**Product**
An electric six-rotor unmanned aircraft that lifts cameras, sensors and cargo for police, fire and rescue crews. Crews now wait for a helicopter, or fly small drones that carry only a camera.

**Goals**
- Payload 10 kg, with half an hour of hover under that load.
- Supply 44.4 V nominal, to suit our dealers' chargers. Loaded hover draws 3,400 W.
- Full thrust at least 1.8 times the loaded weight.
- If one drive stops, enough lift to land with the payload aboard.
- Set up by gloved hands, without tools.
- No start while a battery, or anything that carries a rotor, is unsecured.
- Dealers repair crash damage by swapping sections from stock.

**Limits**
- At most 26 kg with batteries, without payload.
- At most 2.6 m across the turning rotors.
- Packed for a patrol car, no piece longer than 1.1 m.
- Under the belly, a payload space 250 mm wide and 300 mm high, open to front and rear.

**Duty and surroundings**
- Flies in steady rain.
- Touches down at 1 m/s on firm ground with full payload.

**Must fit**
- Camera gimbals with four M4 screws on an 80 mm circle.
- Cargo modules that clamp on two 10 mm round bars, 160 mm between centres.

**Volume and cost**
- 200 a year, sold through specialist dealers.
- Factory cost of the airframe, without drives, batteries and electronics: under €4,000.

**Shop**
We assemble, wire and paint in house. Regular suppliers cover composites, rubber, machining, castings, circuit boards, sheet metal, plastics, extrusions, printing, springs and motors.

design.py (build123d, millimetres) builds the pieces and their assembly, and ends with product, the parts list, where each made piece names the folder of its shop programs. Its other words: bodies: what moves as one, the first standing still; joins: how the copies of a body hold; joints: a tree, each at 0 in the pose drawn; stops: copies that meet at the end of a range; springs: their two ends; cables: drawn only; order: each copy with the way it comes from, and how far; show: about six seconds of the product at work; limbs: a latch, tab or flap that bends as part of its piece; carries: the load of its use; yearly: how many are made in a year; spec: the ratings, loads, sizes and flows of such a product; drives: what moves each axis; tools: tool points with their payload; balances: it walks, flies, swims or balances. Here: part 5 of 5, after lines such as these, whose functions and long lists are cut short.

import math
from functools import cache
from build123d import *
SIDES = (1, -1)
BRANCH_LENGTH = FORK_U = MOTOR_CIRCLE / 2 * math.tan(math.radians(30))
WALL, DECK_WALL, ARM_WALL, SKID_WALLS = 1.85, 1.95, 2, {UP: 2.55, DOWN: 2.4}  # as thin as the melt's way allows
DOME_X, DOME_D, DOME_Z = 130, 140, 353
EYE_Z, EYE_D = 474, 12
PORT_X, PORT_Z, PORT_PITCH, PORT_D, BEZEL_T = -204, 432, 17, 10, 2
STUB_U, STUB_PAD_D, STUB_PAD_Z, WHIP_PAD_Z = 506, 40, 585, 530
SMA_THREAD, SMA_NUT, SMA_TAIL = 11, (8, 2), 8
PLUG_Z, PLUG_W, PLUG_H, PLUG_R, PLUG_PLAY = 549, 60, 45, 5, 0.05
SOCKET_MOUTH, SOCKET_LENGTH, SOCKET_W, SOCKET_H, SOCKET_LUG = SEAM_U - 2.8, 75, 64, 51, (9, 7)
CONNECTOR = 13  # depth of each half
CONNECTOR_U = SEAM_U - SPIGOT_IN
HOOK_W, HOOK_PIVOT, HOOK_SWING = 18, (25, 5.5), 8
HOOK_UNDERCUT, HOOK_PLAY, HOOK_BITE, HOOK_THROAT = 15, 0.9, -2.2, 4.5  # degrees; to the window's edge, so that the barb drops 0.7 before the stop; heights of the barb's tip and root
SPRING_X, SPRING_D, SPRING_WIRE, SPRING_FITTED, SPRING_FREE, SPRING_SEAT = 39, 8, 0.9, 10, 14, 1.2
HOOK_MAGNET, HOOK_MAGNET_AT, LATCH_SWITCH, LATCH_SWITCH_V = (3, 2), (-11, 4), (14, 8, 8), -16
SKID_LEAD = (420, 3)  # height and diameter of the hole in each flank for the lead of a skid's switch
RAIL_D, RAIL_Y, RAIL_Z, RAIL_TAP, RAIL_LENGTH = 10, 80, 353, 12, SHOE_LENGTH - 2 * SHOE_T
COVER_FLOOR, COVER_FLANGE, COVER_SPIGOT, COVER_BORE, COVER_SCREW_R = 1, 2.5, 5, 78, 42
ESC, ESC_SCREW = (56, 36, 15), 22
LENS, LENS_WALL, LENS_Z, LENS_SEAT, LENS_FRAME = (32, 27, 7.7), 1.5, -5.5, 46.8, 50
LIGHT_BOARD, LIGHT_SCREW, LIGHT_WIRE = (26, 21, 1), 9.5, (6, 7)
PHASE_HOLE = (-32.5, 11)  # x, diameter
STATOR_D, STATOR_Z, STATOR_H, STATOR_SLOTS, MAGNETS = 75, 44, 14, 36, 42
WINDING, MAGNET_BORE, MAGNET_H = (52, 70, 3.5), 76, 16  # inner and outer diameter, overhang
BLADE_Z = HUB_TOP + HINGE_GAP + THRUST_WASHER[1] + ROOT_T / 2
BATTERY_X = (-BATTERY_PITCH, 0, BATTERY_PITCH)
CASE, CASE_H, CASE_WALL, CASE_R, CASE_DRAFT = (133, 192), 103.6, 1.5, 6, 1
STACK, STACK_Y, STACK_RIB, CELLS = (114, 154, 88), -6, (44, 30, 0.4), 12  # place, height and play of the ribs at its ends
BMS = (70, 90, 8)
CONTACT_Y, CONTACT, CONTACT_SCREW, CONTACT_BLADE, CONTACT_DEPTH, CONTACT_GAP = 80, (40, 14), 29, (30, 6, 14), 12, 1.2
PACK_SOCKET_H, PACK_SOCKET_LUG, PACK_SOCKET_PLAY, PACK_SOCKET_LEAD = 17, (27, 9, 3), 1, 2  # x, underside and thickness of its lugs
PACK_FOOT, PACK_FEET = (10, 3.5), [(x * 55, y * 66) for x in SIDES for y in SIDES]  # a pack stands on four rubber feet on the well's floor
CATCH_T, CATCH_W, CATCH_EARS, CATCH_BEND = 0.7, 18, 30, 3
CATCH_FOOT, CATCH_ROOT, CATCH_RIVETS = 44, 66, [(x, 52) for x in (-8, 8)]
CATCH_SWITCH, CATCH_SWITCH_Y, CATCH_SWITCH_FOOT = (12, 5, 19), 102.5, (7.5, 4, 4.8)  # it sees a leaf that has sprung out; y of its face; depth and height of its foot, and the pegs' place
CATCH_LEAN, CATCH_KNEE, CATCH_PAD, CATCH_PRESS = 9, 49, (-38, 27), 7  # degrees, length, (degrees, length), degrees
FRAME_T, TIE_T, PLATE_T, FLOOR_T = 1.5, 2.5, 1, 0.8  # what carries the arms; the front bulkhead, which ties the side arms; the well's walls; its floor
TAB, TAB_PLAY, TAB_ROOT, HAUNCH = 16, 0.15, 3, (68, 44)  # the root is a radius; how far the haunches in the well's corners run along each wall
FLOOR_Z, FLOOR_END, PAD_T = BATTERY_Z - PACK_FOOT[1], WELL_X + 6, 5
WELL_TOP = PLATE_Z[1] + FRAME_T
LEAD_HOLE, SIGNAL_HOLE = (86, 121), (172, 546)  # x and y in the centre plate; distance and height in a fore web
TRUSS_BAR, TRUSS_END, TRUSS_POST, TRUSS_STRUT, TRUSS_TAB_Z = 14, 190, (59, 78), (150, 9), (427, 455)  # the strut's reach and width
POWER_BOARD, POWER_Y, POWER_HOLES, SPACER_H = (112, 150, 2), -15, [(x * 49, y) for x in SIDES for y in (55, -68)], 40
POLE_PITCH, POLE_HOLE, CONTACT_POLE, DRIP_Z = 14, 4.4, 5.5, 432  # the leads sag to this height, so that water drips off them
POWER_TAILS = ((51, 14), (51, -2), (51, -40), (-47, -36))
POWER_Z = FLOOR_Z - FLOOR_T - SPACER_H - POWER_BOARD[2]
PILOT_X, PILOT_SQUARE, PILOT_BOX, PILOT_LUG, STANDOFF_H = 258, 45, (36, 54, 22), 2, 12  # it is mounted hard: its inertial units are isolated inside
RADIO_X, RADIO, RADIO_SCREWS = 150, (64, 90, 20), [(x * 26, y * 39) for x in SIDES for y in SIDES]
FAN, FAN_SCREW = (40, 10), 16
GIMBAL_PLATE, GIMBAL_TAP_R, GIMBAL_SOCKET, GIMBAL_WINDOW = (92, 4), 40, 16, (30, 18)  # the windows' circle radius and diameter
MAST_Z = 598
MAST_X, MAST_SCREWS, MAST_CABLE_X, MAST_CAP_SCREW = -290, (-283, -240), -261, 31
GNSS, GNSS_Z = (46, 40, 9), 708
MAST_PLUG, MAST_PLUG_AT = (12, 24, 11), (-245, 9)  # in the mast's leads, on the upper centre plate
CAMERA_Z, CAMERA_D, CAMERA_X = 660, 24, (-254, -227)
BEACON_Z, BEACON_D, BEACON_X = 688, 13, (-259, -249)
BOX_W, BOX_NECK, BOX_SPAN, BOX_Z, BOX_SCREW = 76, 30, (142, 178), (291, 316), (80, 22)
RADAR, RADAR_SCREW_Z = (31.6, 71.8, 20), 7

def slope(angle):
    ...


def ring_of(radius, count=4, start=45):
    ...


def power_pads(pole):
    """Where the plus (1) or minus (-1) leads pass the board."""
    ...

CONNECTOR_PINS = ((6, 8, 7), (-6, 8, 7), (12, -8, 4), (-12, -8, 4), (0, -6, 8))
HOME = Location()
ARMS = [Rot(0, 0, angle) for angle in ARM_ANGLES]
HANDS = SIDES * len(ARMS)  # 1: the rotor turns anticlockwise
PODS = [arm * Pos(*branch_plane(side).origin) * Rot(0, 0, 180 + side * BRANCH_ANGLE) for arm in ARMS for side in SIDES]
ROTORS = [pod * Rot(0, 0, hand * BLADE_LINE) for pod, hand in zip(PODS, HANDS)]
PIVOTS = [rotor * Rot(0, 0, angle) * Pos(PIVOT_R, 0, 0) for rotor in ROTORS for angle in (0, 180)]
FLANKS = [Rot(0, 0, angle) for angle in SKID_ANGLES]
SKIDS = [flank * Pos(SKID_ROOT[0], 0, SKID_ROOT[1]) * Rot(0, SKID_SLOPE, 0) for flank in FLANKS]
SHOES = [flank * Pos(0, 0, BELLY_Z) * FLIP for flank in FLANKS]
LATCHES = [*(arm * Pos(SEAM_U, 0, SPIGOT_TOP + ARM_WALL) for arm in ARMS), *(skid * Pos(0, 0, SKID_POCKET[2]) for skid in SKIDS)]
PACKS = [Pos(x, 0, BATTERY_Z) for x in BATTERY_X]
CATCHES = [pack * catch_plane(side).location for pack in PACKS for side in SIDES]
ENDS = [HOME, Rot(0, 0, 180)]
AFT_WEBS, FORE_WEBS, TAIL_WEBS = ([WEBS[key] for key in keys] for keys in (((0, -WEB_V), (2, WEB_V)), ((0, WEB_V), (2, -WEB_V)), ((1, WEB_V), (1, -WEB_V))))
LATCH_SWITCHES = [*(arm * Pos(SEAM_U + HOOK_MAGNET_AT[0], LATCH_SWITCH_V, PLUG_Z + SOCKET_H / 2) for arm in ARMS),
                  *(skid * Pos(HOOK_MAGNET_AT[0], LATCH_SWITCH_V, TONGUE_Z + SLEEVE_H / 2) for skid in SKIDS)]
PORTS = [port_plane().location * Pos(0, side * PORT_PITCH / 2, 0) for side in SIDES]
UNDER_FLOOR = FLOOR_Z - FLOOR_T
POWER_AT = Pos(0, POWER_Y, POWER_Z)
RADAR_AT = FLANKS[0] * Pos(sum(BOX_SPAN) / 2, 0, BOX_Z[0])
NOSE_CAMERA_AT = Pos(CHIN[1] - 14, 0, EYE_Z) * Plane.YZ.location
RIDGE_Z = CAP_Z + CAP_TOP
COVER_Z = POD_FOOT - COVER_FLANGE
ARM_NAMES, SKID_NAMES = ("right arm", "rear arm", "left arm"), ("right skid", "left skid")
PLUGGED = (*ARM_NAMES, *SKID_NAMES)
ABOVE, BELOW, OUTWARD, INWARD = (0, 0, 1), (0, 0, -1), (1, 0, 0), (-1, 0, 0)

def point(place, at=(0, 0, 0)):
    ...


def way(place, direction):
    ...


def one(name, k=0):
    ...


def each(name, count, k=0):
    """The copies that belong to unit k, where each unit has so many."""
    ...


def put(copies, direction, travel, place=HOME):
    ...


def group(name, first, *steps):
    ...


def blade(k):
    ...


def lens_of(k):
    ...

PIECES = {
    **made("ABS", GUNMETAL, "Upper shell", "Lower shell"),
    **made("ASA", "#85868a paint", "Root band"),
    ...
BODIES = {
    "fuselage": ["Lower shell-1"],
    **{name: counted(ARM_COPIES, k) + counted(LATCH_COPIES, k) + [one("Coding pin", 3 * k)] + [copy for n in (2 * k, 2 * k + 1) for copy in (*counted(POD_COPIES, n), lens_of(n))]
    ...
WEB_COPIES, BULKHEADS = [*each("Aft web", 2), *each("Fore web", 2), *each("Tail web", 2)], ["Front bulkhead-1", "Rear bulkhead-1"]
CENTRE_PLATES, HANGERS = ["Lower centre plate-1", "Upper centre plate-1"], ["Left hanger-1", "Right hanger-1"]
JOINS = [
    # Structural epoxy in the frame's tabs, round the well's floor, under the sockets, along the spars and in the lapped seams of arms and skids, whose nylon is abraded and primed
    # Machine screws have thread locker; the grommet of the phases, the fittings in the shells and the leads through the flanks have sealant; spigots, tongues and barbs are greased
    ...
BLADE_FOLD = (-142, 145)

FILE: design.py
JOINTS = [
    *({"name": f"{name} plug", "type": "slide", "on": "fuselage", "moves": name, "at": point(latch), "axis": way(latch, OUTWARD), "range": [0, 80 if name in ARM_NAMES else 45],
       "after": {f"{name} latch": HOOK_SWING}, "comes_out": True, "lifted": name in SKID_NAMES, "holds_by": [one("Latch hook", k), (*each("Arm socket", 3), *each("Shoe sleeve", 2))[k]]}
      for k, (name, latch) in enumerate(zip(PLUGGED, LATCHES))),
    *({"name": f"{name} latch", "type": "hinge", "on": name, "moves": f"{name} hook", "at": point(latch, (HOOK_PIVOT[0], 0, HOOK_PIVOT[1])), "axis": way(latch, (0, 1, 0)), "range": [0, HOOK_SWING]}
      for name, latch in zip(PLUGGED, LATCHES)),
    *({"name": f"rotor {k + 1}", "type": "hinge", "on": ARM_NAMES[k // 2], "moves": f"rotor {k + 1}", "at": point(rotor, (0, 0, BLADE_Z)), "axis": [0, 0, HANDS[k]]} for k, rotor in enumerate(ROTORS)),
    *({"name": f"fold {k + 1}", "type": "hinge", "on": f"rotor {k // 2 + 1}", "moves": f"blade {k + 1}", "at": point(pivot, (0, 0, BLADE_Z)), "axis": [0, 0, HANDS[k // 2]],
       "range": list(BLADE_FOLD), "holds_by": [one("Thrust washer", 2 * k), blade(k)]} for k, pivot in enumerate(PIVOTS)),
    # A pack is lifted by hand, with its catches pressed. Its weight keeps it on its feet, where the ears snap under the rim and their switches close
    *({"name": f"battery {k + 1} lift", "type": "slide", "on": "fuselage", "moves": f"battery {k + 1}", "at": point(pack), "axis": list(ABOVE), "range": [0, 120], "comes_out": True,
       "holds_by": "hand", "after": {f"catch {2 * k + n}": CATCH_PRESS for n in (1, 2)}} for k, pack in enumerate(PACKS))]
STOPS = [
    *({"joint": f"{name} plug", "at": 0, "between": [one("Stop pin", k), one("Arm socket", k)]} for k, name in enumerate(ARM_NAMES)),
    *({"joint": f"{name} plug", "at": 0, "between": [one("Skid inner half", k), one("Shoe sleeve", k)]} for k, name in enumerate(SKID_NAMES)),
    *({"joint": f"{name} latch", "at": at, "between": [one("Latch hook", k), one("Latch bracket", k)]} for k, name in enumerate(PLUGGED) for at in (0, HOOK_SWING)),
    *({"joint": f"battery {k + 1} lift", "at": 0, "between": [one("Battery case", k), one("Pack foot", len(PACK_FEET) * k)]} for k in range(len(PACKS)))]
LIMBS = [{"name": f"catch {k + 1}", "of": one("Battery catch", k), "box": [[-CATCH_EARS, CATCH_ROOT, -20], [CATCH_EARS, 2 * CATCH_ROOT + 20, 20]],
          "at": point(place, (0, CATCH_ROOT, CATCH_T / 2)), "axis": way(place, INWARD), "range": [0, CATCH_PRESS]} for k, place in enumerate(CATCHES)]
SPRINGS = [{"copy": one("Latch spring", k), "from": [name, point(latch, (SPRING_X, 0, SPRING_SEAT))], "to": [f"{name} hook", point(latch, (SPRING_X, 0, SPRING_SEAT + SPRING_FITTED))]}
           for k, (name, latch) in enumerate(zip(PLUGGED, LATCHES))]


# Order of assembly

def frame_steps():
    floor_screws_from = lambda first, count: put(each("Floor screw", 14)[first:first + count], ABOVE, 125)
    block_screws = each("Block screw", 8)
    return group(
        "frame", CENTRE_PLATES[0],
        put([*each("Frame grommet", 2), "Tail grommet-1"], ABOVE, 10), put(WEB_COPIES, ABOVE, 20),
        *(put(one("Frame grommet", 2 + k), ABOVE, 10, place) for k, place in enumerate(FORE_WEBS)),
        *({"put": [one("Longeron", k)], "path": [way(end, (0, HAUNCH[1] + 4, 0)), [0, 0, 120]]} for k, end in enumerate(ENDS)),
        *({"put": [one("End bulkhead", k)], "path": [way(end, (-HAUNCH[0] - 7, 0, 0)), [0, 0, 120]]} for k, end in enumerate(ENDS)),
        put(BULKHEADS, ABOVE, 190),
        put(each("Arm socket", 3), ABOVE, 60), put(each("Socket screw", 12), BELOW, 20),
        put(CENTRE_PLATES[1], ABOVE, 20), put(each("Socket screw", 12, 1), ABOVE, 20), put(["Tail grommet-2", "Mast plug-1", *each("Latch switch", 3), *each("Catch switch", 6)], ABOVE, 10),
        put(each("Tray gusset", 2), BELOW, 40), put("Well floor-1", BELOW, 110),
        *(step for k, end in enumerate(ENDS) for step in ({"put": [one("Truss", k)], "path": [[0, 0, -TRUSS_BAR - PLATE_T], way(end, (0, -40, 0))]}, put(each("Frame rivet", 6, k), (0, -1, 0), 20, end))),
        put(each("Skid block", 4), BELOW, 20), put(block_screws[2:4], OUTWARD, 20), put(block_screws[4:], INWARD, 20),
        put("Front trim-1", OUTWARD, 15), put(["Rear trim-1", "Floor trim-1"], INWARD, 15),
        *(put(one("Float grommet", 2 * k + n), (0, side, 0), 15, arm) for k, arm in enumerate(ARMS) for n, side in enumerate(SIDES)),
        *(put(f"@receptacle {k + 1}", OUTWARD, 85, arm) for k, arm in enumerate(ARMS)),
        *(put(one("Receptacle screw", 2 * k + n), (0, side, 0), 25, arm) for k, arm in enumerate(ARMS) for n, side in enumerate(SIDES)),
        put(each("Contact block", 3), BELOW, 120), floor_screws_from(0, 6),
        put(each("Spacer", 4), BELOW, 110), floor_screws_from(6, 4),
        {"put": ["Power board-1"], "path": [[0, 0, -25], [0, -200, 0]]}, put(each("Board screw", 4), BELOW, 70),
        put("Radio-1", BELOW, 110), floor_screws_from(10, 4), put("Fan-1", BELOW, 90), put(each("Fan screw", 4), BELOW, 90),
        put(["@hanger 1", "@hanger 2"], BELOW, 110), put(block_screws[:2], OUTWARD, 20),
        put(each("Standoff", 4), ABOVE, 110), put(each("Standoff screw", 4), BELOW, 20), put("Flight controller-1", ABOVE, 110), put(each("Lug screw", 4), ABOVE, 110),
        put([*each("Well pad", 3), *each("Pack foot", 12)], ABOVE, 120), put(each("Drain seal", 3), BELOW, 120))


def fuselage_steps():
    """The harness is laid in the bare frame; the leads of nose camera, ports, gimbal, radar and skid switches are plugged in before the deck goes on, and the mast's with it.
    Those of the skid switches are drawn in through the flanks bare, and get their plugs inside.
    For service the deck lifts off after its twelve screws and the mast's plug, and the lower shell drops after the shoe bolts and gimbal screws."""
    return [
        *(group(f"receptacle {k + 1}", one("Arm receptacle", k), put(each("Coding pin", 3, k)[1:], OUTWARD, 20, arm), put(one("Connector seal", k), OUTWARD, 20, arm)) for k, arm in enumerate(ARMS)),
        *(group(f"hanger {k + 1}", copy, put(each("Clinch nut", 4)[k::2], ABOVE, 10)) for k, copy in enumerate(HANGERS)),
        frame_steps(),
        group("gimbal mount", "Gimbal plate-1", put("Gimbal socket-1", BELOW, 30), put("Gimbal nut-1", ABOVE, 20)),
        group("deck", "Mast-1", put("Satellite receiver-1", ABOVE, 20), put("Mast cap-1", ABOVE, 20), put(each("Mast cap screw", 2), BELOW, 40),
              put(["Mast camera-1", "Beacon-1"], OUTWARD, 45), put("Upper shell-1", BELOW, 30), put(each("Mast screw", 2), BELOW, 90),
              put(["Left fairing-1", "Right fairing-1"], ABOVE, 90)),
        {"put": ["Lower shell-1"]},
        put(each("Limiter", 12), BELOW, 10),
        {"put": ["Nose camera-1"], "path": [[-14, 0, 0], [-30, 0, 30], [0, 0, 70]]},
        put("Port bezel-1", ABOVE, 20, PORTS[0]), put(["Power button-1", "Data socket-1"], ABOVE, 30, PORTS[0]),
        {"put": each("Port nut", 2), "path": [way(PORTS[0], (0, 0, -30)), [0, 0, 130]]},
        put("@frame", ABOVE, 230),
        put(each("Shoe plate", 2), BELOW, 30), put(each("Shoe sleeve", 2), BELOW, 60), put(each("Shoe bolt", 8), BELOW, 60),
        *(put(one("Latch switch", len(ARMS) + k), ABOVE, 10, skid) for k, skid in enumerate(SKIDS)),
        put("@gimbal mount", BELOW, 30), put(each("Gimbal screw", 4), BELOW, 20),
        put("Belly box-1", BELOW, 80), put(each("Box screw", 2), BELOW, 110), put("Radar altimeter-1", BELOW, 30),
        *(put(one("Radar screw", n), (0, side, 0), 20, FLANKS[0]) for n, side in enumerate(SIDES)),
        put("@deck", ABOVE, 130), *(put(each("Deck screw", 2, k), OUTWARD, 20, arm) for k, arm in enumerate(ARMS)), put(each("Hull screw", 6), BELOW, 110),
        put(each("Payload rail", 2), BELOW, 30),
        *(put(one("Rail screw", 2 * k + n), (0, side, 0), 20, shoe) for k, shoe in enumerate(SHOES) for n, side in enumerate(SIDES))]


def latch_group(k):
    latch = LATCHES[k]
    return group(f"latch {k + 1}", one("Latch bracket", k), put(one("Latch spring", k), ABOVE, 20, latch), put(one("Latch hook", k), ABOVE, 25, latch),
                 put(one("Latch pin", k), (0, 1, 0), 30, latch), put(one("Hook magnet", k), (0, -1, 0), 10, latch))


def plug_steps(k):
    """An arm or skid is plugged in; then its latch is hooked into the window and screwed down."""
    latch = LATCHES[k]
    moves = ((-3.4 * slope(HOOK_UNDERCUT), 0, 3.4), *([(21, 0, 0)] if PLUGGED[k] in ARM_NAMES else []), (0, 0, 40))
    return [put(f"@{PLUGGED[k]}", OUTWARD, 90, latch), {"put": [f"@latch {k + 1}"], "path": [way(latch, move) for move in moves]}, put(each("Latch screw", 2, k), ABOVE, 30, latch)]

def pod_groups(k):
    bearing = lambda n: [one("Bearing outer ring", 2 * k + n), one("Bearing inner ring", 2 * k + n)]
    return [
        group(f"housing {k + 1}", one("Pod", k), put(one("Phase grommet", k), ABOVE, 10)),
        group(f"bell {k + 1}", one("Motor bell", k), put(one("Magnet ring", k), BELOW, 30)),
        group(f"cover {k + 1}", one("Pod cover", k), put(one("Cover seal", k), ABOVE, 10), put(one("Speed controller", k), ABOVE, 20),
              put(each("Sealing washer", 6, k)[4:], BELOW, 10), put(each("Controller screw", 2, k), BELOW, 15)),
        group(f"pod {k + 1}", one("Motor base", k),
              put(bearing(0), BELOW, 15), put(one("Bearing spacer", k), ABOVE, 35), put(one("Preload washer", k), ABOVE, 15), put(bearing(1), ABOVE, 15),
              put([one("Stator", k), one("Winding", k)], ABOVE, 30), put(one("Motor shaft", k), ABOVE, 45),
              put(one("Retaining washer", k), BELOW, 10), put(one("Retaining screw", k), BELOW, 20),
              put(f"@housing {k + 1}", BELOW, 25), put(each("Motor screw", 4, k), BELOW, 75),
              put(f"@bell {k + 1}", ABOVE, 45), put(one("Hub bar", k), ABOVE, 15), put(each("Hub screw", 4, k), ABOVE, 25),
              put(one("Light board", k), INWARD, 15, PODS[k]), put(each("Light screw", 2, k), INWARD, 15, PODS[k]), put(lens_of(k), INWARD, 15, PODS[k]))]


def pod_steps(k):
    """The arm's leads are drawn through the collar into the open pod; they, the phases and the lamp's leads are plugged into the controller before the cover closes."""
    return [put(f"@pod {k + 1}", INWARD, 40, PODS[k]), put(one("Collar screw", k), ABOVE, 15),
            put(f"@cover {k + 1}", BELOW, 25), put(each("Sealing washer", 6, k)[:4], BELOW, 10), put(each("Cover screw", 4, k), BELOW, 20)]


def arm_groups(k):
    """The harness, with the plug at its root, is drawn through the spars and laid with them in the open lower half; the plug is screwed in last, and draws out again for service."""
    arm, pods = ARMS[k], (2 * k, 2 * k + 1)
    return [
        latch_group(k), *pod_groups(pods[0]), *pod_groups(pods[1]),
        group(f"arm top {k + 1}", one("Arm top", k), put(one("Antenna jack", 2 * k), BELOW, 70), put(one("Ground plane", k), ABOVE, 20), put(one("Jack nut", 2 * k), ABOVE, 20)),
        group(ARM_NAMES[k], one("Arm bottom", k), put(one("Antenna jack", 2 * k + 1), ABOVE, 50), put(one("Jack nut", 2 * k + 1), BELOW, 20),
              put(one("Spigot", k), ABOVE, 60), put(each("Spigot screw", 2, k), BELOW, 30), put(each("Spar", 2, k), ABOVE, 40),
              put(f"@arm top {k + 1}", ABOVE, 70), put(each("Arm screw", 2, k), BELOW, 75),
              put(one("Root band", k), INWARD, 80, arm), put(one("Stop pin", k), BELOW, 20), put(one("Arm plug", k), INWARD, 25, arm), put(one("Coding pin", 3 * k), INWARD, 20, arm),
              put(one("Plug screw", 2 * k), ABOVE, 20), put(one("Plug screw", 2 * k + 1), BELOW, 20), *pod_steps(pods[0]), *pod_steps(pods[1]))]


def skid_groups(k):
    return [
        latch_group(len(ARMS) + k),
        group(f"runner {k + 1}", one("Skid rod", k), *(put(one("Elbow", 2 * k + n), OUTWARD, 35, end) for n, end in enumerate(ENDS))),
        group(SKID_NAMES[k], one("Skid inner half", k), put(one("Skid tongue", k), ABOVE, 30, SKIDS[k]), put(one("Skid outer half", k), ABOVE, 60, SKIDS[k]),
              put(f"@runner {k + 1}", BELOW, 40))]


def pack_groups(k):
    """The catches' pads overhang the cap, so they are riveted on last: ribs keep the cells 10.6 from the end walls, and an unset rivet reaches 5.8 in."""
    return [
        group(f"pack cap {k + 1}", one("Battery cap", k), put(one("Pack gauge", k), ABOVE, 15), put(one("Battery handle", k), ABOVE, 15),
              put(each("Handle washer", 2, k), ABOVE, 10), put(each("Handle screw", 2, k), ABOVE, 20)),
        group(f"cells {k + 1}", one("Cell stack", k), *(put(one("Cell pad", 2 * k + n), OUTWARD, 15, end) for n, end in enumerate(ENDS))),
        group(f"pack {k + 1}", one("Battery case", k), put([one("Pack socket", k), one("Pack vent", k)], ABOVE, 110), put(each("Pack screw", 2, k), ABOVE, 110),
              put(f"@cells {k + 1}", ABOVE, 110), put(one("Pack manager", k), ABOVE, 25), put(one("Pack gasket", k), ABOVE, 20),
              put(f"@pack cap {k + 1}", ABOVE, 60), put(each("Cap screw", 4, k), ABOVE, 50),
              *(step for n in (2 * k, 2 * k + 1) for step in (put(one("Battery catch", n), ABOVE, 30, CATCHES[n]), put(each("Rivet", 2, n), ABOVE, 15, CATCHES[n]))))]


def propeller_steps():
    washers = each("Thrust washer", 2 * len(PIVOTS))
    layers = (each("Pivot bush", 12), each("Hinge ring", 12), washers[::2], [blade(k) for k in range(12)], washers[1::2], each("Hub strap", 6), each("Pivot screw", 12))
    return [put(layer, ABOVE, 30) for layer in layers]


ORDER = [
    *(built for k in range(len(ARMS)) for built in arm_groups(k)),
    *(built for k in range(len(SKIDS)) for built in skid_groups(k)),
    *(built for k in range(len(PACKS)) for built in pack_groups(k)),
    *fuselage_steps(),
    *(step for k in reversed(range(len(PLUGGED))) for step in plug_steps(k)),
    put(each("Stub antenna", 3), ABOVE, 20), put(each("Whip antenna", 3), BELOW, 20),
    *propeller_steps(),
    *(put(f"@pack {k + 1}", ABOVE, 130) for k in range(len(PACKS)))]


# Wiring
# Every lead ends in a keyed plug; those of the power board are soldered into it and varnished over, so that it has no open contact
# Cable ties hold the harness to the lined windows of the bulkheads, and adhesive mounts hold it in the arms

POWER_LEAD, MOTOR_LEAD, SIGNAL, THIN, COAX, LAMP_LEAD = 5.5, 3.4, 4, 3, 2.5, 1.4  # 10 AWG, 14 AWG, 4 cores, 4 fine cores, RG316, 26 AWG
POLES = ((1, "red"), (-1, "black"))
DUCT_Z, RADIO_Z = 478, UNDER_FLOOR - 10  # where leads run above the power board, and where they enter the radio


def lead(d, colour, body, corners, place=HOME):
    """A cable along straight runs, bent at three and a half diameters."""
    corners = [Vector(point(place, corner)) for corner in corners]
    runs = [(b - a).normalized() for a, b in zip(corners, corners[1:])]
    stations = [(corners[0], runs[0])]
    for corner, before, after in zip(corners[1:], runs, runs[1:]):
        back = 3.5 * d * slope(before.get_angle(after) / 2)
        stations += [(corner - before * back, before), (corner + after * back, after)]
    stations.append((corners[-1], runs[-1]))
    return {"d": d, "finish": f"{colour} rubber", "through": [[body, [round(v, 2) for v in at], [round(v, 3) for v in run]] for at, run in stations]}


def pod_leads(k):
    """Loops in the pod let its cover down far enough to reach the controller's plugs."""
    body, place, hand = ARM_NAMES[k // 2], PODS[k], HANDS[k]
    top = COVER_Z + COVER_FLOOR + ESC[2]
    leads = []
    for d, colour, v, offset in ((MOTOR_LEAD, "red", 24, -9), (MOTOR_LEAD, "black", 20, -5), (THIN, "grey", 13, 7)):
        stem = [point(ARMS[k // 2], (u, hand * v, z)) for u, z in ((CONNECTOR_U + CONNECTOR, PLUG_Z), (390, PLUG_Z), (FORK_U + 0.6 * v + 1.1 * offset, 556))]
        branch = [point(place, (x, hand * offset, z)) for x, z in ((400, 0), (46, 0), (26, top + 13), (-12, top + 13), (-12, top))]
        leads.append(lead(d, colour, body, stem + branch))
    for n, ((x, y), colour) in enumerate(zip(ring_of(2.1, 3, -120), ("yellow", "blue", "orange"))):
        start, hole, z = 4 * n + 4, PHASE_HOLE[0] + x, top + 17.5 + 3.7 * n
        leads.append(lead(MOTOR_LEAD, colour, body, [(start, -22, top), (start, -22, z), (start, 29, z), (-22, 29, z), (hole, y, z), (hole, y, STATOR_Z - WINDING[2])], place))
    lamp_z = LENS_Z + LIGHT_WIRE[0]
    return leads + [lead(LAMP_LEAD, colour, body, [(-ESC[1] / 2, y - 24, top - 3), (y - 27, y - 24, top - 3), (y - 33, y, lamp_z), (-LENS_SEAT, y, lamp_z)], place) for y, colour in POLES]


def antenna_leads(k):
    tails = ((8.5, STUB_PAD_Z - ARM_WALL - SMA_TAIL, 559), (-8.5, WHIP_PAD_Z + ARM_WALL + SMA_TAIL, 553))
    return [lead(COAX, "brown", ARM_NAMES[k], [(CONNECTOR_U + CONNECTOR, v, PLUG_Z), (410, v, PLUG_Z), (STUB_U, 0, z), (STUB_U, 0, tail)], ARMS[k]) for v, tail, z in tails]


def pack_leads(k):
    cells, manager = CASE_WALL + STACK[2], CASE_WALL + STACK[2] + BMS[2]
    edge = STACK_Y + BMS[1] / 2
    routes = [(SIGNAL, "white", [(0, -72, cells), (0, -72, 113), (0, -42, 113), (0, -42, manager)]), (COAX, "grey", [(0, 0, manager), (0, 0, RIDGE_Z)])]
    routes += [(POWER_LEAD, colour, [(26 * pole, -72, cells), (26 * pole, -72, 118), (26 * pole, -32, 118), (26 * pole, -32, manager)]) for pole, colour in POLES]
    routes += [(d, colour, [(x, edge, cells + 5), (x, CONTACT_Y + 3, cells + 5), (x, CONTACT_Y + 3, PACK_SOCKET_H)]) for d, colour, x in ((POWER_LEAD, "red", 10), (POWER_LEAD, "black", -10), (THIN, "grey", 0))]
    return [lead(d, colour, f"battery {k + 1}", corners, PACKS[k]) for d, colour, corners in routes]


def bus_leads():
    """From the packs' contacts to the power board, and from there to the arms; their crimped contacts snap into the blind-mate housings."""
    under, z = UNDER_FLOOR - CONTACT_DEPTH, PLUG_Z + CONNECTOR_PINS[0][1]
    routes = []
    for pole, colour in POLES:
        pads = [point(POWER_AT, tuple(pad)) for pad in power_pads(pole)]
        runs = [[(x + pole * CONTACT_POLE, CONTACT_Y, under), (x + pole * CONTACT_POLE, CONTACT_Y, DRIP_Z), *([(1.1 * x + pole * CONTACT_POLE, pad[1], DRIP_Z)] if x else [])] for x, pad in zip(BATTERY_X, pads)]
        for arm, side, pad in zip(ARMS, (-1, 0, 1), pads[len(PACKS):]):
            x, y = LEAD_HOLE[0] + 3.5 * pole * side, pole * CONNECTOR_PINS[0][0]
            start = [point(arm, (u, -y, z)) for u in (CONNECTOR_U - CONNECTOR, CONNECTOR_U - 40)]
            runs.append([*start, (x, side * LEAD_HOLE[1], z), (x, side * LEAD_HOLE[1], 501 - 4 * pole * side), (pad[0], side * 117, DRIP_Z)] if side else
                        [start[0], (-219.5, y, z), (-219.5, y, DRIP_Z), (-170, y, DRIP_Z), (-110, pad[1], DRIP_Z)])
        routes += [(colour, [*run, (*pad[:2], DRIP_Z), pad]) for run, pad in zip(runs, pads)]
    return [lead(POWER_LEAD, colour, "fuselage", corners) for colour, corners in routes]


def to_pilot(y):
    """Round the tray's tip into the flight controller's front face, whose sockets stand in two staggered rows."""
    x, low, z = (313, 468, 525) if y % 10 else (304, DUCT_Z, 516)
    return [(x - 40, y, low), (x, y, low), (x, y, z), (PILOT_X + PILOT_BOX[0] / 2, y, z)]


def to_radio(end, y):
    """Into the radio's front (1) or rear (-1) face."""
    face = RADIO_X + end * RADIO[0] / 2
    return [(face + end * 14, y, RADIO_Z), (face, y, RADIO_Z)]


def from_power_board(k, z=DUCT_Z):
    return [point(POWER_AT, (*POWER_TAILS[k], rise)) for rise in (POWER_BOARD[2], z - POWER_Z)]


def arm_signal_leads():
    """Commands and both antennas of each arm. The side arms' pass the grommet in the fore web and run forward between the centre plates.
    All three connectors have one pinout: looking outward, the stub has the left coaxial contact and the whip the right."""
    (stub, pin_rise, _), (whip, _, _) = CONNECTOR_PINS[2:4]
    rear_u, pin_z, pilot_y = CONNECTOR_U - CONNECTOR, PLUG_Z + pin_rise, PILOT_BOX[1] / 2
    routes = []
    for k, side in ((0, -1), (2, 1)):
        for d, colour, v, u, z, y, end in ((SIGNAL, "grey", 0, 172, 546, 116, [(250, side * 62, 519), (250, side * pilot_y, 519)]),
                                           (COAX, "brown", stub, 167.5, 550, 120, [(262, side * 62, 521), (262, side * pilot_y, 521)]),
                                           (COAX, "brown", whip, 176, 542, 112, [(232, side * 75, RADIO_Z), (222, side * 36, RADIO_Z), *to_radio(1, side * 36)])):
            out = [point(ARMS[k], at) for at in ((rear_u, v, pin_z), (u, v, z), (u, -side * 45, z))]
            routes.append((d, colour, [*out, (165, side * y, z), (224 + v / 2 * (v > 0), side * y, z - 6 * (v < 0)), *end]))
    for d, colour, v, z, run in ((SIGNAL, "grey", 0, DUCT_Z, [(-140, 56, DUCT_Z), (200, 56, DUCT_Z), *to_pilot(10)]),
                                 (COAX, "brown", stub, DUCT_Z - 10, [(-148, 62, DUCT_Z), (205, 62, DUCT_Z), *to_pilot(20)]),
                                 (COAX, "brown", whip, DUCT_Z + 5, [(-100, 8, DUCT_Z), (80, 8, DUCT_Z), *to_radio(-1, 8)])):
        out = [point(ARMS[1], at) for at in ((rear_u, v, pin_z), (223, v, pin_z), (223, v, z), (195, v, z))]
        routes.append((d, colour, out + run))
    return routes


def mast_leads():
    """Satellite receiver, beacon and camera reach the mast's plug in a loop that lets the deck lift; from there they go down the tail's window."""
    (plug_x, plug_y), z, half = MAST_PLUG_AT, WELL_TOP + 6, MAST_PLUG[1] / 2
    routes = []
    for d, colour, n, start, run in (
            (THIN, "grey", -1, [(MAST_X + 4, 0, GNSS_Z), (MAST_X + 4, 0, 690), (MAST_X + 4, 0, 650)], [(-150, -64, DUCT_Z), (205, -64, DUCT_Z), *to_pilot(-20)]),
            (COAX, "red", 0, [(BEACON_X[0], 0, BEACON_Z), (-277, 0, BEACON_Z), (-277, 0, 648)], [(-150, POWER_Y + POWER_TAILS[3][1], DUCT_Z), *from_power_board(3)[::-1]]),
            (THIN, "blue", 1, [(CAMERA_X[0], 0, CAMERA_Z), (-269.5, 0, CAMERA_Z), (-269.5, 0, 643)], [(-150, -30, DUCT_Z), (75, -30, DUCT_Z), *to_radio(-1, -30)])):
        step = 3.3 * n
        down = [(MAST_CABLE_X + step, 0, level) for level in (MAST_Z + 20, z)]
        loop = [(step - 266.5, 55 - step, z), (-228.5 - 1.5 * step, 55 - step, z), (plug_x - 1.1 * step, plug_y + half + 5 - step / 4, z), (plug_x - 1.1 * step, plug_y + half, z)]
        y = step - 17.5
        routes += [(d, colour, start + down + loop),
                   (d, colour, [(plug_x + step, plug_y - half, z), (plug_x + step, y, z), (-220.5, y, z), (-220.5, y, DUCT_Z), (-200, y - 7 + step / 2, DUCT_Z), *run])]
    return routes


def switch_leads():
    """They lie on the upper centre plate, and go from switch to switch down each side of the well, and into the flight controller's top.
    Those of the skids enter through the flanks, and run forward outside the trusses to its front face."""
    y, z, half = CATCH_SWITCH_Y + CATCH_SWITCH_FOOT[2], WELL_TOP + 2, CATCH_SWITCH[0] / 2
    down = lambda x, across: [(x, across, 566), (x, across, FLOOR_Z + STANDOFF_H + PILOT_BOX[2])]
    from_latch = lambda k, back: [point(LATCH_SWITCHES[k], (-u, 0, z - PLUG_Z - SOCKET_H / 2)) for u in (LATCH_SWITCH[0] / 2, back)]
    routes = [[*from_latch(1, 26), (-250, 45, z), (-200, y, z), (BATTERY_X[0] - half, y, z)]]
    for k, side in ((0, -1), (2, 1)):
        routes += [[(a + half, side * y, z), (b - half, side * y, z)] for a, b in zip(BATTERY_X, BATTERY_X[1:])]
        routes += [[(BATTERY_X[2] + half, side * y, z), (206, side * y, z), (226, side * 70, z), *down(250, side * 14)],
                   [*from_latch(k, 125), (140, side * (y + 5.5), z), (208, side * (y + 4), z), (232, side * 70, z), *down(264, side * 14)]]
    routes += [[*from_latch(len(ARMS) + k, 19), (0, side * 136, SKID_LEAD[0]), (0, side * 107, SKID_LEAD[0]), (0, side * 107, 460), (185, side * 107, 460), *to_pilot(side * 25)]
               for k, side in enumerate((-1, 1))]
    return [(COAX, "violet", corners) for corners in routes]


def signal_leads():
    contact, fan_z = UNDER_FLOOR - CONTACT_DEPTH, UNDER_FLOOR - RADIO[2] - FAN[1] / 2
    gimbal = lambda x, y, z: [(DOME_X + x, y, DOME_Z + 11), (DOME_X + x, y, z)]
    pole = lambda x: [(x, CONTACT_Y, contact), (x, CONTACT_Y, 468)]
    return [lead(d, colour, "fuselage", corners) for d, colour, corners in arm_signal_leads() + mast_leads() + switch_leads() + [
        (SIGNAL, "red", [*from_power_board(0), (85, -15, DUCT_Z), (112, -27, 468), (235, -27, 468), *to_pilot(-15)]),
        (THIN, "red", [*from_power_board(1, RADIO_Z), to_radio(-1, POWER_Y + POWER_TAILS[1][1])[1]]),
        (SIGNAL, "red", [*from_power_board(2), (100, POWER_Y + POWER_TAILS[2][1], DUCT_Z), (152, -52, 440), (148, -15, 410), *gimbal(0, -4, 392)[::-1]]),
        (THIN, "blue", [*gimbal(3.5, 2, 395), (207, 22, 440), (207, 22, RADIO_Z), to_radio(1, 22)[1]]),
        (THIN, "grey", [*gimbal(-3.5, 2, 415), (235, 5, 445), *to_pilot(5)]),
        (THIN, "blue", [point(NOSE_CAMERA_AT, (0, 0, -16)), (348, 0, EYE_Z), (315, 0, 450), (290, 0, 440), (240, -2, 452), (205, 0, 452), (205, 0, RADIO_Z), to_radio(1, 0)[1]]),
        (THIN, "grey", [*to_radio(1, -10)[::-1], *to_pilot(-10)]),
        (2, "red", [(RADIO_X + FAN[0] / 2, 10, fan_z), (192, 10, fan_z), (192, 10, RADIO_Z), to_radio(1, 10)[1]]),
        (THIN, "grey", [point(RADAR_AT, (0, 0, RADAR[2])), point(RADAR_AT, (0, 0, RADAR[2] + 6)), (0, -BOX_SCREW[0], 386), (0, -BOX_SCREW[0], 427), (45, -16, 427), (215, -16, 423), *to_pilot(-5)]),
        (THIN, "grey", [point(PORTS[1], (0, 0, BEZEL_T - 16)), point(PORTS[1], (0, 0, -50)), (-100, -21, 423), (190, -21, 423), (235, -12, 462), *to_pilot(0)]),
        (THIN, "green", [point(PORTS[0], (0, 0, BEZEL_T - 16)), point(PORTS[0], (0, 0, -60)), (BATTERY_X[0] - 15, CONTACT_Y, 445), pole(BATTERY_X[0] - 15)[0]]),
        *((THIN, "green", [*pole(a + 15), (a + 45, 54, 468), (b - 45, 54, 468), *pole(b - 15)[::-1]]) for a, b in zip(BATTERY_X, BATTERY_X[1:])),
        (THIN, "green", [*pole(BATTERY_X[2] + 15), *to_pilot(15)])]]


product = {
    "name": "Heavy-lift security hexacopter",
    "yearly": 200,
    "pieces": PIECES,
    "bodies": BODIES,
    "joins": JOINS,
    "joints": JOINTS,
    "stops": STOPS,
    "limbs": LIMBS,
    "springs": SPRINGS,
    # Direct drive: 0.095 N m an ampere, 23 A rated and 40 A peak. A rotor lifts 55 N at 2550 rpm and 1.8 N m, and 109 N at 3600 rpm and 3.7 N m
    "drives": [{"joint": f"rotor {k + 1}", "by": [one("Stator", k), one("Magnet ring", k)], "rated": 2.2, "peak": 3.8, "speed": 21600} for k in range(len(ROTORS))],
    "tools": [{"on": "Payload rail-1", "at": [0, -RAIL_Y, RAIL_Z], "payload_kg": 10}],
    "balances": True,
    # Rails
    #   44.4 V bus: three packs in parallel, each through its manager's fuse and two-way switch (120 A); 76 A in hover, 240 A peak (80 A a pack and an arm).
    #     A manager precharges the bus, and closes only within 1 V of it. Braking current flows back into the cells, and so does a charger's, through the blade socket;
    #     if the packs' switches open, the speed controllers stop braking at 54 V and coast. A 3 kW suppressor on the power board takes the spike:
    #     it conducts from 57 V and clamps at 82 V. All that hangs on the bus bears 100 V, and each 63 V converter lies behind a switch of its own that opens at 58 V at most.
    #     Red and black 10 AWG from each contact block to the power board and on to each arm receptacle, soldered to the board and on 100 A contacts at the far end;
    #     14 AWG from the arm plug to each speed controller (40 A peak).
    #   5 V, 2 x 3 A: two converters on the power board, by the red 4-core cable to the flight controller, which feeds satellite receiver, radar and data socket (grey).
    #   12 V, 3 A: a converter on the power board, by red cables to radio and beacon (1.4 A). The radio feeds its fan (red) and both cameras (blue).
    #   12 V, 3 A for the payload: a fused converter of its own, by a red cable to the gimbal socket.
    #   12 V, 0.3 A in each speed controller: red and black 26 AWG to its light board.
    # Motors: three 14 AWG phases from each 60 A speed controller, which senses the rotor through them and brakes electrically; there are no encoders or brakes.
    # Commands: grey CAN cables from the flight controller through each arm connector to both speed controllers, to the radio and to the gimbal socket.
    # Video: blue cables to the radio, from both cameras and (Ethernet) from the gimbal socket.
    # Antennas: brown coaxial cables through each arm connector; the stubs to the flight controller, the whips to the radio.
    # Interlock: violet cables feed the five latch switches and six catch switches with 5 V from the flight controller, which starts no motor until all eleven are closed.
    # Limit: when a pack drops out, the flight controller caps the six drives at 180 A together.
    # Stop: the power button's green cable runs to all three contact blocks and the flight controller; it opens the packs' switches, which cuts the drives.
    "cables": [*bus_leads(), *signal_leads(), *(cable for k in range(len(PACKS)) for cable in pack_leads(k)),
               *(cable for k in range(len(ARMS)) for cable in antenna_leads(k)), *(cable for k in range(len(PODS)) for cable in pod_leads(k))],
    "order": ORDER,
    "show": [
        {"move": {f"fold {k + 1}": -60 for k in range(len(PIVOTS))}, "seconds": 0.8},
        {"light": True, "seconds": 0.4},
        {"move": {**{f"rotor {k + 1}": 360 for k in range(len(ROTORS))}, **{f"fold {k + 1}": 0 for k in range(len(PIVOTS))}}, "seconds": 1.6},
        {"move": {f"rotor {k + 1}": 2520 for k in range(len(ROTORS))}, "seconds": 3.5, "steady": True}],
    "carries": [{"on": each("Payload rail", 2), "newtons": 100}],
    "spec": {"grams": 20400, "volts": 44.4, "watts": 3400, "run_hours": 0.5, "mates": [["Gimbal plate-1", f"PCD {2 * GIMBAL_TAP_R}"]],
             "loads": [{"on": "Hub bar-1", "newtons": 109, "way": list(ABOVE)}]}}
